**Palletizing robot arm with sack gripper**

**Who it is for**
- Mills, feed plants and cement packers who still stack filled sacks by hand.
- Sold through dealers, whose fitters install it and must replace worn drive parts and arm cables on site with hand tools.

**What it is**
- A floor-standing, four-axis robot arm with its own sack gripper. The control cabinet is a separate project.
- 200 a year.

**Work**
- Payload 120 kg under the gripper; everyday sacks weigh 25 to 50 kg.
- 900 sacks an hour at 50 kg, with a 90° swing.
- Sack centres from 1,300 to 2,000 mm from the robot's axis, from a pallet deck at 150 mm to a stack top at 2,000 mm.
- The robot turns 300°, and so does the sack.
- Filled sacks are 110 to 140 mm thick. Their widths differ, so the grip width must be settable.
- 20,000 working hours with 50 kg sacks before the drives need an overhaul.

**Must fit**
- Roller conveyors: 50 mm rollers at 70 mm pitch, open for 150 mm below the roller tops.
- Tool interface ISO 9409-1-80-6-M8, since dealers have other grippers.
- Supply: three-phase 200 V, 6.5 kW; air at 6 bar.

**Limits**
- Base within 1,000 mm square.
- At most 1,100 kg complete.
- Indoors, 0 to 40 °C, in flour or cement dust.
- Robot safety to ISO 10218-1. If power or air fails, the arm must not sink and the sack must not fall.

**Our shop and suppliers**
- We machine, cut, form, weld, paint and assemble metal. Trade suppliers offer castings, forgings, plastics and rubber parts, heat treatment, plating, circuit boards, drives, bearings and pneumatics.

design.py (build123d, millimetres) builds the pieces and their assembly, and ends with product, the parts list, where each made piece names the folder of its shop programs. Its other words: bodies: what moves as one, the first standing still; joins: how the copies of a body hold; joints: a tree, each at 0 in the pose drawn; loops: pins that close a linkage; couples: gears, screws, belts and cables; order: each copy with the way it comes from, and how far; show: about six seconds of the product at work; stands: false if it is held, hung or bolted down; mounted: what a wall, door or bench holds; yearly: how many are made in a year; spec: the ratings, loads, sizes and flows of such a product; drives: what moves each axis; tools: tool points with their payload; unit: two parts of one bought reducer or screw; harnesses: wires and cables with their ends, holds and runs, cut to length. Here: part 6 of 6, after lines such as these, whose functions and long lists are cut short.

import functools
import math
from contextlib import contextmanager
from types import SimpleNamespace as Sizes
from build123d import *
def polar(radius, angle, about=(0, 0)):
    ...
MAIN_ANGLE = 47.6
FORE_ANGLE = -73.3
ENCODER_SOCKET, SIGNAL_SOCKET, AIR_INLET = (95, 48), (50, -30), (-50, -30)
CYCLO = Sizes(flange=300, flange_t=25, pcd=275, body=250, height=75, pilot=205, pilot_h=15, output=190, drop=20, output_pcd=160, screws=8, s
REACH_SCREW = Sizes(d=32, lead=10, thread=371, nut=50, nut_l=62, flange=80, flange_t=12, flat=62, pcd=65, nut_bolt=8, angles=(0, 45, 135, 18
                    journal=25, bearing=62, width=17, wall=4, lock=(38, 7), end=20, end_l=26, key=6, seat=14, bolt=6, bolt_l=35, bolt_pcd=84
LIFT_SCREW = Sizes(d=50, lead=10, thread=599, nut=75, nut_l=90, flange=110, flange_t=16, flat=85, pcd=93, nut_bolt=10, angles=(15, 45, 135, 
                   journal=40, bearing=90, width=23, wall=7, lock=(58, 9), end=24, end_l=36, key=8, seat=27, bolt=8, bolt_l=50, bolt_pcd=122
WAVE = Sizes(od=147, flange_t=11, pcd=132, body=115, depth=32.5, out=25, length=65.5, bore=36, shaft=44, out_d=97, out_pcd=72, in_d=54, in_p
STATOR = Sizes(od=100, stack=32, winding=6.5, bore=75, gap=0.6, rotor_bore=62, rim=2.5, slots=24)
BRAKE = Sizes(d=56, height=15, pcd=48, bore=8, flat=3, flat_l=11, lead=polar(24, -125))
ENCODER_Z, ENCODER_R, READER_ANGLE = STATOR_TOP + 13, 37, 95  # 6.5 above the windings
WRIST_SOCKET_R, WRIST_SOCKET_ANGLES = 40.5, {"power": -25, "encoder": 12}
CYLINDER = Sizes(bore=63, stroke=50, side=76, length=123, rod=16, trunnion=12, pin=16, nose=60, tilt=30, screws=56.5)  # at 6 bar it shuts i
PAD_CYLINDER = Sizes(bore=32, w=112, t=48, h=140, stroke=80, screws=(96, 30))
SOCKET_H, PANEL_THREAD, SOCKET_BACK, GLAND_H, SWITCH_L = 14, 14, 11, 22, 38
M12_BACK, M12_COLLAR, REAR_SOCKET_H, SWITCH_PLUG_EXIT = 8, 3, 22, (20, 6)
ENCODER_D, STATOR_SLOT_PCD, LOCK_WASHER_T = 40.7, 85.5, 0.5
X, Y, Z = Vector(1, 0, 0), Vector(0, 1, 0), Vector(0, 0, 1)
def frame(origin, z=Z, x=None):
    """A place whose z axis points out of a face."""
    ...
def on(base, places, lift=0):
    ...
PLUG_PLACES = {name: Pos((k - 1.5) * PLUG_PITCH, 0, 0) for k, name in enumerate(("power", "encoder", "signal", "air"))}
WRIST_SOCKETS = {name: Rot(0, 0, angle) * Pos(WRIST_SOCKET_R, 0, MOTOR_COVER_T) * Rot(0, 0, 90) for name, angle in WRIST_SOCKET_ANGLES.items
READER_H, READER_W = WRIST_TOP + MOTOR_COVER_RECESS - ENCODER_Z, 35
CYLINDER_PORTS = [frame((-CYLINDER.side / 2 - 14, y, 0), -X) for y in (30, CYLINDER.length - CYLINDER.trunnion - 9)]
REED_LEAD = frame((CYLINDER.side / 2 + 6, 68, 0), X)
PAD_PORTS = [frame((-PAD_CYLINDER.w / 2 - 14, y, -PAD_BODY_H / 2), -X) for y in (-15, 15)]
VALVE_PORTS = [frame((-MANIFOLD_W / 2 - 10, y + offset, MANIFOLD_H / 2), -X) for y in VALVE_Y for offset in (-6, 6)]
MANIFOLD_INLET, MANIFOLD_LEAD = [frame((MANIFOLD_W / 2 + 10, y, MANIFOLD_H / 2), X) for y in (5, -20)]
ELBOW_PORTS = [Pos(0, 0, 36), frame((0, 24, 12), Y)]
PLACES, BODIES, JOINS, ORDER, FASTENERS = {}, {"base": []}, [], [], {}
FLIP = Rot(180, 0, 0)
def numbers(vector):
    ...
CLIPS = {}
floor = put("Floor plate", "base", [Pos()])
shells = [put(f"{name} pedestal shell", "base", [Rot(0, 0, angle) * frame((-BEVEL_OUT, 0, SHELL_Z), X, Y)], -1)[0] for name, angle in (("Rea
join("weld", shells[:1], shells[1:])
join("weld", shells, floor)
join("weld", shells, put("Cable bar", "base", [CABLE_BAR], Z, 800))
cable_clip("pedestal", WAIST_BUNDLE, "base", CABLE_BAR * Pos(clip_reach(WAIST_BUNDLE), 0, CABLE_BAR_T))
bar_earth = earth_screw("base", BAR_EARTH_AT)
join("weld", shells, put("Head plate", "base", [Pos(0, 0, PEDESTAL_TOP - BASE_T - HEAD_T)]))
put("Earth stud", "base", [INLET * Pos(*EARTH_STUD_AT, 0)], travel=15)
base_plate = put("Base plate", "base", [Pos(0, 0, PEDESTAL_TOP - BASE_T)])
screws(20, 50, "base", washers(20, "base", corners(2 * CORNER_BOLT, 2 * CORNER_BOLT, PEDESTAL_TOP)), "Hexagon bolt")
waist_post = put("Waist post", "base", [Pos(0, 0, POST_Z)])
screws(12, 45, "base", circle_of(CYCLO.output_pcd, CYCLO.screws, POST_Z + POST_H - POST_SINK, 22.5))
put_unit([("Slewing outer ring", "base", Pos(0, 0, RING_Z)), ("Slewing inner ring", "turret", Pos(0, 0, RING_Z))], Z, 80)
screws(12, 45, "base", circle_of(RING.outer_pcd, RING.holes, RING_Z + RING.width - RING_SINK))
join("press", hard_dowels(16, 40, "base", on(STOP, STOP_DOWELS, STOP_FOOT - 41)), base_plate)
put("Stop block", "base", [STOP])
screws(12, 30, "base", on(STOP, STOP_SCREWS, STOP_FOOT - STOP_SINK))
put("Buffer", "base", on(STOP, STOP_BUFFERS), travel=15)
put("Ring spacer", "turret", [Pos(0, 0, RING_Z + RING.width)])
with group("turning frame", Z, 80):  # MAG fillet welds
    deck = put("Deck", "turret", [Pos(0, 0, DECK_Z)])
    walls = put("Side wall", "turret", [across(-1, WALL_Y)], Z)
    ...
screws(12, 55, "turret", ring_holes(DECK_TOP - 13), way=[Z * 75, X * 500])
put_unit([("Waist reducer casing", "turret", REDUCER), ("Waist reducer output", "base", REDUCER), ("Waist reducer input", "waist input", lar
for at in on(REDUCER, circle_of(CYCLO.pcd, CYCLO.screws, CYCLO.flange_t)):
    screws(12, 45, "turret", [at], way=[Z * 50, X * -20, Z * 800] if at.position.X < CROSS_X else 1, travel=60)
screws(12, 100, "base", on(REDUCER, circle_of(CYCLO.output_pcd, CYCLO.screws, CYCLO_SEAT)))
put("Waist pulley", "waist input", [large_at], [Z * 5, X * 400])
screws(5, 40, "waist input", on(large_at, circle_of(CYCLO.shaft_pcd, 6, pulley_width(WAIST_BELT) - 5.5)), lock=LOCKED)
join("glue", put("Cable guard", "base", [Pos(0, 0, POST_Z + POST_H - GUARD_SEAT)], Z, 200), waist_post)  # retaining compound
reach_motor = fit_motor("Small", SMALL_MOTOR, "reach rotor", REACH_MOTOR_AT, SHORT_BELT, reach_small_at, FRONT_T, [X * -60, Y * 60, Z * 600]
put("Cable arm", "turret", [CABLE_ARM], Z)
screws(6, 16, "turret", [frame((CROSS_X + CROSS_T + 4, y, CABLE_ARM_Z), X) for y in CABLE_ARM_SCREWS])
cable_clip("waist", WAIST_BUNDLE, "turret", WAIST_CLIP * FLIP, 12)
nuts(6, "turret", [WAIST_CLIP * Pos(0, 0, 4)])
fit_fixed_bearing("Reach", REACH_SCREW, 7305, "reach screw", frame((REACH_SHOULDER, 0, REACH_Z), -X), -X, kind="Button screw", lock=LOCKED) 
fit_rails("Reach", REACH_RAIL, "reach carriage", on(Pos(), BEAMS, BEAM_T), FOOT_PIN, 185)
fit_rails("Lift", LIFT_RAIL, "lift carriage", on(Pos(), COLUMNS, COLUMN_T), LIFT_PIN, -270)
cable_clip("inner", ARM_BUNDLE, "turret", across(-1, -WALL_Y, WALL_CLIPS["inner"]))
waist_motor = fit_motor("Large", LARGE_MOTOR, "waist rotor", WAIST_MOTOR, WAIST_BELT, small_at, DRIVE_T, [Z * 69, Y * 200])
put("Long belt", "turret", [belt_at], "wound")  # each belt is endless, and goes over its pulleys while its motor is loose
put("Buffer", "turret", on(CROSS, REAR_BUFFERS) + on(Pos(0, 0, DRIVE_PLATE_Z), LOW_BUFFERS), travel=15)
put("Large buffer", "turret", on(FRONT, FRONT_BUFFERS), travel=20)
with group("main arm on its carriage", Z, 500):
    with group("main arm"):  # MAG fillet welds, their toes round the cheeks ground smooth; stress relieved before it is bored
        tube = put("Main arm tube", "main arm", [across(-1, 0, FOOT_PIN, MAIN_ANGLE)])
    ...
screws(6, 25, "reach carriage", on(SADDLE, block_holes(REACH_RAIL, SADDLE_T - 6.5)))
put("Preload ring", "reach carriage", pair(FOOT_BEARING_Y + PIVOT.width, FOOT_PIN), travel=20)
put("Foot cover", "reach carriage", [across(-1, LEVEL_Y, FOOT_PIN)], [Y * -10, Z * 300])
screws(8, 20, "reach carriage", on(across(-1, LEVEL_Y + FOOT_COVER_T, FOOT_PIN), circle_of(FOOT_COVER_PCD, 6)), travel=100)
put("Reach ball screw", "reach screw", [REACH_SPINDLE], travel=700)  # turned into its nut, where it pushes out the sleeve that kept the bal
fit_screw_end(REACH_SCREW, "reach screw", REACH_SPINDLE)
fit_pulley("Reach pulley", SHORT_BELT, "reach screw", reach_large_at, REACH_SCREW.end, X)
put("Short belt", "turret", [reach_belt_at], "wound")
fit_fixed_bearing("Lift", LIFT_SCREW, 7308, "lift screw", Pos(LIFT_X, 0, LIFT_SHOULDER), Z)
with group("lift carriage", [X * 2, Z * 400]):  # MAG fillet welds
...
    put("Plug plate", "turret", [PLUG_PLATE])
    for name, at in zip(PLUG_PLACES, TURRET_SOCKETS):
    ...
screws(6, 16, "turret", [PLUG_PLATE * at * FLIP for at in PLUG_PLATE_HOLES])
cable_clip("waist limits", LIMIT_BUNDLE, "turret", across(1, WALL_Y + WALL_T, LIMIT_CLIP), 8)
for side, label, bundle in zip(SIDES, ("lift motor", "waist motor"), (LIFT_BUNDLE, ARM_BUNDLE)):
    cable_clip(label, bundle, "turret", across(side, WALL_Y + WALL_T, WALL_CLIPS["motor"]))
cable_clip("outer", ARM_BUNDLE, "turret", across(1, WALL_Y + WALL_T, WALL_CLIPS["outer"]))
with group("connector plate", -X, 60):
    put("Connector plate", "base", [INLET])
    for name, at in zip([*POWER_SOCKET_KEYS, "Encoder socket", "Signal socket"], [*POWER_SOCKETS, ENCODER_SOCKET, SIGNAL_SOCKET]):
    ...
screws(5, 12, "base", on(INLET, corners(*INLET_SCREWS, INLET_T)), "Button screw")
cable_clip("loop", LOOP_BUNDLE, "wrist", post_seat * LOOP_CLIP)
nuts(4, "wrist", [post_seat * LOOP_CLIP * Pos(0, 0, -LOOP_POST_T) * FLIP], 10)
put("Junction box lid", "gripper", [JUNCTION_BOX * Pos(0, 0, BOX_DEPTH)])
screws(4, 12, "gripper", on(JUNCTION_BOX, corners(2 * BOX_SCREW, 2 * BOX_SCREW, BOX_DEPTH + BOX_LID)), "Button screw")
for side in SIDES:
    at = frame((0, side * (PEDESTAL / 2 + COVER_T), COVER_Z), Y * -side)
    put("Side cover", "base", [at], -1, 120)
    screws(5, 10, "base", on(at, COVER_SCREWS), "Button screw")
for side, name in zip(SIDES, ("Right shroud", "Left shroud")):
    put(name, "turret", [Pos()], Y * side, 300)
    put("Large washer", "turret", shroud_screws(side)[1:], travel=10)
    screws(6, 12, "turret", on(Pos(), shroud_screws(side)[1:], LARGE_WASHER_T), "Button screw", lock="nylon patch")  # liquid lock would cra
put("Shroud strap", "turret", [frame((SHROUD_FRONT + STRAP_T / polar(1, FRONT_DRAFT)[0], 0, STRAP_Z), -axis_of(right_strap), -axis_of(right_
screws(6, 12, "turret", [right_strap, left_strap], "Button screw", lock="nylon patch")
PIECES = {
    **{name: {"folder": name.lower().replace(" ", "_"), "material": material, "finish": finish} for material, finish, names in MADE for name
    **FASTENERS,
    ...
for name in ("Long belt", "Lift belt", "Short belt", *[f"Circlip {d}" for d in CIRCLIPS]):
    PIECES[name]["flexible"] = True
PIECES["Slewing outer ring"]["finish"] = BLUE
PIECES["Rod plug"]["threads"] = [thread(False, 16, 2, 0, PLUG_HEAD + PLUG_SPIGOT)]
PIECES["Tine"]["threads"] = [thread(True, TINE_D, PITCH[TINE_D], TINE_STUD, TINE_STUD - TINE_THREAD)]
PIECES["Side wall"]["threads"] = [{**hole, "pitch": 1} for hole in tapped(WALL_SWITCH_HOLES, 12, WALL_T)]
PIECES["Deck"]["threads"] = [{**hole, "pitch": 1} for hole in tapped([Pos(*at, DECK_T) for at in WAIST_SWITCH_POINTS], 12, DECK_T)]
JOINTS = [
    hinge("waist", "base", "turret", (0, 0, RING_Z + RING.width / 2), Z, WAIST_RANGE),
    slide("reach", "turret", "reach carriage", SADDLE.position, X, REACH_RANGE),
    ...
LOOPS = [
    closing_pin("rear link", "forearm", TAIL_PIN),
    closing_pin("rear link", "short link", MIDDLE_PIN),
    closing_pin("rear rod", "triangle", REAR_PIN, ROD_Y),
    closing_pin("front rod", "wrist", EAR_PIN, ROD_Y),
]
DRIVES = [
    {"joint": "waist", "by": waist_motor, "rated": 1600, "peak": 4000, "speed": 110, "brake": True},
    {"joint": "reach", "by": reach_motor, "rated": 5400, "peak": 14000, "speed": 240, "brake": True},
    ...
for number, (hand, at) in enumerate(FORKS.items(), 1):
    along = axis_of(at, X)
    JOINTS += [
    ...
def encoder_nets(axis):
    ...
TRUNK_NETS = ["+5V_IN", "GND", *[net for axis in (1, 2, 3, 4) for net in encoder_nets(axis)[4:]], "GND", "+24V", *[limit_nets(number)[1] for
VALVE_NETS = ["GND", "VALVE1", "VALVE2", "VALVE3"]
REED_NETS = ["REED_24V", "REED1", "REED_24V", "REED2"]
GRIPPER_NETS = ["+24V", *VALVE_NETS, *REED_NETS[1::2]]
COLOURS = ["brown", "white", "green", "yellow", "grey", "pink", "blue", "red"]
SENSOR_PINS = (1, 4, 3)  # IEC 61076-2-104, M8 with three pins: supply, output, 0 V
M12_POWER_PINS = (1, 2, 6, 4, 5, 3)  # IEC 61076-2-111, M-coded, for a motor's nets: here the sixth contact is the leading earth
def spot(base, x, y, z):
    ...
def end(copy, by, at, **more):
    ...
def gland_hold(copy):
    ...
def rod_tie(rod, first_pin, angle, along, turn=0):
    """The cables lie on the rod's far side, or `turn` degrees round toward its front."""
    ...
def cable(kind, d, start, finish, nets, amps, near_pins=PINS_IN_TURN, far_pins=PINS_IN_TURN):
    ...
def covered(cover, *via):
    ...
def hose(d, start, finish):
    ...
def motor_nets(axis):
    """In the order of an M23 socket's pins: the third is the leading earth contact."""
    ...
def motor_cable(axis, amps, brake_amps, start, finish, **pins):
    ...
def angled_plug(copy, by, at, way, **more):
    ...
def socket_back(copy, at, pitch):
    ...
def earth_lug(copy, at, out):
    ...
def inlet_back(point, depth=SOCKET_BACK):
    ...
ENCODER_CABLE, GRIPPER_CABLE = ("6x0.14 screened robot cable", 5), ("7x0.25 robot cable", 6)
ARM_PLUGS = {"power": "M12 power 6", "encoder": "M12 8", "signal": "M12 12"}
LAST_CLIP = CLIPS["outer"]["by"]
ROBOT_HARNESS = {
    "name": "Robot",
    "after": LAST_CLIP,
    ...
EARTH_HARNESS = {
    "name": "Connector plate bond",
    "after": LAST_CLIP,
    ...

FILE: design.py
ARM_HARNESS = {
    "name": "Arm",
    "after": LAST_CLIP,
    "ends": {
        **{name: angled_plug(f"Arm {name} socket-1", plug, at * SOCKET_SEAT * Pos(0, 0, REAR_SOCKET_H), Z) for (name, plug), at in zip(ARM_PLUGS.items(), TURRET_SOCKETS)},
        "air": end("Air inlet-1", "fitting", TURRET_UNION * Pos(0, 0, 22)),
        **{f"wrist {name}": angled_plug(f"Wrist {name} socket-1", ARM_PLUGS[name], MOTOR_COVER * at * Pos(0, 0, SOCKET_H), Vector(*polar(1, way))) for (name, at), way in zip(WRIST_SOCKETS.items(), (-5, 110))},
        "gripper": end("Gripper socket-1", ARM_PLUGS["signal"], BOX_SOCKET * Pos(0, 0, SOCKET_H)),
        "gripper air": end("Air elbow-1", "fitting", AIR_ELBOW * ELBOW_PORTS[0]),
    },
    "holds": {
        **{label: CLIPS[label] for label in ("outer", "inner", "rear rod 1", "front rod 1", "front rod 2", "ear", "loop")},
        "rear tie 1": rod_tie("Rear rod-1", POST_PIN, MAIN_ANGLE, 400),
        "rear tie 2": rod_tie("Rear rod-1", POST_PIN, MAIN_ANGLE, 630),
        "front tie 1": rod_tie("Front rod-1", FRONT_PIN, FORE_ANGLE, 480),
        "front tie 2": rod_tie("Front rod-1", FRONT_PIN, FORE_ANGLE, 750, 35),
        "front tie 3": rod_tie("Front rod-1", FRONT_PIN, FORE_ANGLE, 980, 90),
        "parting": {"at": spot(TOOL, 56, -405, 100), "along": [0, 0, 1]},
    },
    "runs": [
        *[[name, length, "outer"] for name, length in zip(PLUG_PLACES, (145, 150, 155, 200))],
        covered("braid", "outer", 200, [-82, 194, 1580], "inner", 680, [-90, 128, 1900], "rear tie 1"),
        covered("braid", "rear tie 1", 232, "rear tie 2", 215, "rear rod 1", 660, [700, 185, 2560], "front rod 1"),
        covered("braid", "front rod 1", 55, "front rod 2", 256, "front tie 1", 272, "front tie 2", 234, "front tie 3", 368, spot(WRIST, 95, 58, 230), "ear"),
        ["ear", 265, spot(WRIST, 156, 54, 68), spot(WRIST, 210, 42, 44), spot(WRIST, 226, -4, 72), "wrist power"],
        ["ear", 65, "wrist encoder"],
        covered("grey spiral", "ear", 240, spot(WRIST, 112, 42, 88), spot(WRIST, 82, 0, 68), spot(WRIST, 100, -50, 64), spot(WRIST, 135, -66, 67), "loop"),
        covered("grey spiral", "loop", 815, spot(WRIST, 150, -80, 260), spot(WRIST, 168, -230, 365), spot(WRIST, 170, -385, 200), "parting"),
        ["parting", 75, "gripper"],
        ["parting", 94, "gripper air"],
    ],
    "cables": [
        motor_cable(4, 3, 0.5, "power", "wrist power", near_pins=M12_POWER_PINS, far_pins=M12_POWER_PINS),
        cable(*ENCODER_CABLE, "encoder", "wrist encoder", encoder_nets(4), 0.13),
        cable(*GRIPPER_CABLE, "signal", "gripper", GRIPPER_NETS, 0.15),
        hose(8, "air", "gripper air"),
    ],
}


def under_cover(angle, radius=WRIST_SOCKET_R):
    return spot(MOTOR_COVER, *polar(radius, angle), -5)


def wrist_wires(leads, amps):
    """`leads`: pin of the power socket -> the lead that is soldered to it."""
    return [[net, f"socket.{number}", leads[number], "AWG22 PTFE 600 V " + ("green-yellow" if net == "PE" else colour), amps * (net != "PE")]
            for number, net, colour in zip(M12_POWER_PINS, motor_nets(4), COLOURS) if number in leads]


WRIST_MOTOR_HARNESS = {
    "name": "Wrist motor",
    "after": "Wrist encoder ring-1",
    "ends": {
        "socket": socket_back("Wrist power socket-1", MOTOR_COVER * WRIST_SOCKETS["power"] * Pos(0, -1.5, 0), 1.5),
        "windings": end("Wrist windings-1", "lead", WRIST_STATOR * Pos(*polar(STATOR_SLOT_PCD / 2, 180), STATOR.stack + STATOR.winding)),
        "earth": earth_lug(wrist_earth, WRIST_EARTH_AT, X),
    },
    "runs": [
        ["socket", 135, under_cover(-70), under_cover(-110), under_cover(-150), "windings"],
        ["socket", 55, under_cover(-45), "earth"],
    ],
    "wires": wrist_wires({1: "windings.1", 2: "windings.2", 3: "windings.3", 6: "earth.1"}, 3),
}
WRIST_BRAKE_HARNESS = {
    "name": "Wrist brake",
    "after": "Wrist brake-1",
    "ends": {
        "socket": socket_back("Wrist power socket-1", MOTOR_COVER * WRIST_SOCKETS["power"] * Pos(0, 1.5, 0), 1.5),
        "brake": end("Wrist brake-1", "lead", WRIST_BRAKE * Pos(*BRAKE.lead, 0) * FLIP),
    },
    "runs": [covered("sleeve", "socket", 75, under_cover(-60, 32), under_cover(-95, 29), "brake")],
    "wires": wrist_wires({4: "brake.1", 5: "brake.2"}, 0.5),
}
WRIST_ENCODER_HARNESS = {
    "name": "Wrist encoder",
    "after": "Wrist encoder socket-1",
    "ends": {
        "socket": socket_back("Wrist encoder socket-1", MOTOR_COVER * WRIST_SOCKETS["encoder"], 1),
        "reader": end("Wrist encoder reader-1", "lead", READER * frame((ENCODER_R - 6, -READER_W / 2, 5), -Y)),
    },
    "runs": [covered("twisted", "socket", 45, "reader")],
    "wires": [[net, f"socket.{number}", f"reader.{number}", f"AWG28 PTFE 600 V {COLOURS[number - 1]}", 0.13] for number, net in enumerate(encoder_nets(4), 1)],
}
BOX_HARNESS = {
    "name": "Gripper socket",
    "after": "Gripper board-1",
    "ends": {"socket": socket_back("Gripper socket-1", BOX_SOCKET, 1.2), "board": {"board": "Gripper board-1", "ref": "J1", "fitted_in_place": True}},
    "runs": [["socket", 30, "board"]],
    "wires": [[net, f"socket.{number}", f"board.{number}", f"AWG26 {COLOURS[number - 1]}", 0.15] for number, net in enumerate(GRIPPER_NETS, 1)],
}
TRUNK_HARNESS = {
    "name": "Encoder socket",
    "after": "Encoder board-1",
    "ends": {"socket": end("Encoder socket-1", "solder", inlet_back(ENCODER_SOCKET) * Rot(0, 0, 90), pitch=1.5), "board": {"board": "Encoder board-1", "ref": "J1"}},
    "runs": [covered("twisted", "socket", 70, "board")],
    "wires": [[net, f"socket.{number}", f"board.{number}", f"AWG26 {COLOURS[(number - 1) % 8]}", 0.5 if number < 3 else 0.02] for number, net in enumerate(TRUNK_NETS, 1)],
}
GRIPPER_HARNESS = {
    "name": "Valves and reed switches",
    "after": LAST_CLIP,
    "ends": {
        "valve plug": {"board": "Gripper board-1", "ref": "J2", "fitted_in_place": True, "keyed": "each under its own gland"},
        "reed plug": {"board": "Gripper board-1", "ref": "J3", "fitted_in_place": True, "keyed": "each under its own gland"},
        "valves": end("Valve manifold-1", "lead", MANIFOLD * MANIFOLD_LEAD),
        "elbow": end("Air elbow-1", "fitting", AIR_ELBOW * ELBOW_PORTS[1]),
        "supply": end("Valve manifold-1", "fitting", MANIFOLD * MANIFOLD_INLET),
        **{f"{hand} reed": end(f"Fork cylinder-{number}", "M8 3", at * REED_LEAD, fitted_in_place=True, keyed="by length") for number, (hand, at) in enumerate(TRUNNIONS.items(), 1)},
    },
    "holds": {"valve gland": gland_hold(box_glands[0]), "reed gland": gland_hold(box_glands[1]), "leads 1": CLIPS["leads 1"], "leads 2": CLIPS["leads 2"]},
    "runs": [
        ["valve plug", 40, "valve gland", 380, spot(TOOL, 5, -360, 50), spot(TOOL, 60, -230, 5), "leads 1"],
        ["reed plug", 40, "reed gland", 360, spot(TOOL, 20, -370, 38), spot(TOOL, 60, -260, 8), "leads 1"],
        ["reed gland", 280, spot(TOOL, -10, -385, 25), spot(TOOL, -95, -335, -50), "right reed"],
        ["elbow", 240, "leads 1"],
        ["leads 1", 224, "leads 2"],
        ["leads 2", 135, "valves"],
        ["leads 2", 155, "supply"],
        ["leads 2", 325, spot(TOOL, 85, 270, -15), spot(TOOL, 105, 315, -70), "left reed"],
    ],
    "cables": [
        cable("4x0.25 cable", 4.6, "valve plug", "valves", VALVE_NETS, 0.13),
        cable("2x0.14 cable", 2.8, "reed plug", "right reed", REED_NETS[:2], 0.01, far_pins=SENSOR_PINS),
        cable("2x0.14 cable", 2.8, "reed plug", "left reed", REED_NETS[2:], 0.01, near_pins=(3, 4), far_pins=SENSOR_PINS),
        hose(8, "elbow", "supply"),
    ],
}


def air_lines(name, cylinder, ports, valve_ports, runs, holds=()):
    ends = {f"{kind} {k}": end(copy, "fitting", at) for kind, copy, places in (("valve", "Valve manifold-1", on(MANIFOLD, valve_ports)), ("port", cylinder, ports)) for k, at in enumerate(places, 1)}
    return {"name": name, "after": LAST_CLIP, "ends": ends, "holds": {label: CLIPS[label] for label in holds}, "runs": runs, "cables": [hose(6, f"valve {k + 1}", f"port {k + 1}") for k in range(len(ports))]}


HARNESSES = [
    ROBOT_HARNESS,
    EARTH_HARNESS,
    ARM_HARNESS,
    WRIST_MOTOR_HARNESS,
    WRIST_BRAKE_HARNESS,
    WRIST_ENCODER_HARNESS,
    BOX_HARNESS,
    TRUNK_HARNESS,
    GRIPPER_HARNESS,
    air_lines("Right fork air", "Fork cylinder-1", on(TRUNNIONS["right"], CYLINDER_PORTS), VALVE_PORTS[:2],
              [["valve 1", 110, "hoses 1"], ["valve 2", 120, "hoses 1"], ["hoses 1", 224, "hoses 2"],
               ["hoses 2", 490, spot(TOOL, -10, -230, 30), spot(TOOL, 105, -290, 5), spot(TOOL, 110, -292, -78), "port 1"],
               ["hoses 2", 565, spot(TOOL, -20, -270, 45), spot(TOOL, 110, -325, 15), spot(TOOL, 120, -346, -90), "port 2"]], ["hoses 1", "hoses 2"]),
    air_lines("Pad down", "Pad cylinder-1", on(PLATE_UNDER, PAD_PORTS[1:]), VALVE_PORTS[2:3], [["valve 1", 350, spot(TOOL, -180, 100, -55), "port 1"]]),
    air_lines("Pad up", "Pad cylinder-1", on(PLATE_UNDER, PAD_PORTS[:1]), VALVE_PORTS[3:4], [["valve 1", 415, spot(TOOL, -205, 95, -55), "port 1"]]),
    air_lines("Left fork open", "Fork cylinder-2", on(TRUNNIONS["left"], CYLINDER_PORTS[1:]), VALVE_PORTS[4:5], [["valve 1", 370, spot(TOOL, -175, 295, -55), "port 1"]]),
    air_lines("Left fork shut", "Fork cylinder-2", on(TRUNNIONS["left"], CYLINDER_PORTS[:1]), VALVE_PORTS[5:], [["valve 1", 270, spot(TOOL, -140, 290, -35), "port 1"]]),
]

OPEN, SHUT = [{"right piston": stroke, "left piston": stroke} for stroke in (CYLINDER.stroke, 0)]
product = {
    "name": "Four-axis palletizing robot arm with sack fork gripper",
    "yearly": 200,
    "pieces": PIECES,
    "bodies": BODIES,
    "joins": JOINS,
    "joints": JOINTS,
    "loops": LOOPS,
    "couples": [
        {"follows": "waist input", "drive": "waist", "ratio": CYCLO.ratio, "between": ["Waist reducer input-1", "Waist reducer output-1"], "unit": True},
        {"follows": "waist rotor", "drive": "waist input", "between": ["Large motor pulley-1", "Waist pulley-1"], "belt": "Long belt-1"},
        {"follows": "reach screw", "drive": "reach", "ratio": -360 / REACH_SCREW.lead, "between": ["Reach ball screw-1", "Reach ball nut-1"], "unit": True},
        {"follows": "reach rotor", "drive": "reach screw", "between": ["Small motor pulley-1", "Reach pulley-1"], "belt": "Short belt-1"},
        {"follows": "lift screw", "drive": "lift", "ratio": -360 / LIFT_SCREW.lead, "between": ["Lift ball screw-1", "Lift ball nut-1"], "unit": True},
        {"follows": "lift rotor", "drive": "lift screw", "between": ["Large motor pulley-2", "Lift pulley-1"], "belt": "Lift belt-1"},
        {"follows": "wrist rotor", "drive": "wrist turn", "ratio": -WAVE.ratio, "between": ["Wrist reducer input-1", "Wrist reducer output-1"], "unit": True},
    ],
    "drives": DRIVES,
    "tools": [{"on": "Gripper plate-1", "at": numbers(PLATE_UNDER.position), "payload_kg": 120}],  # 160 with the gripper
    "harnesses": HARNESSES,
    "order": ORDER,
    "show": [
        {"move": {"pad": PAD_CYLINDER.stroke}, "seconds": 0.3},
        {"move": {"lift": -170}, "seconds": 1},
        {"move": {"waist": 90, "reach": 130, "wrist turn": 90}, "seconds": 1.4},
        {"move": {"lift": 70}, "seconds": 1.2},
        {"move": {**OPEN, "pad": 0}, "seconds": 0.4},
        {"move": {"lift": -120}, "seconds": 1},
        {"move": {"waist": 0, "reach": 0, "wrist turn": 0, "lift": 0}, "seconds": 1.4},
        {"move": SHUT, "seconds": 0.4},
    ],
    "stands": False,
    "mounted": ["Floor plate-1"],
    "spec": {"grams": 790000, "volts": 200, "watts": 6500},  # the mass is an estimate: 750 kg of robot and 40 of gripper
}
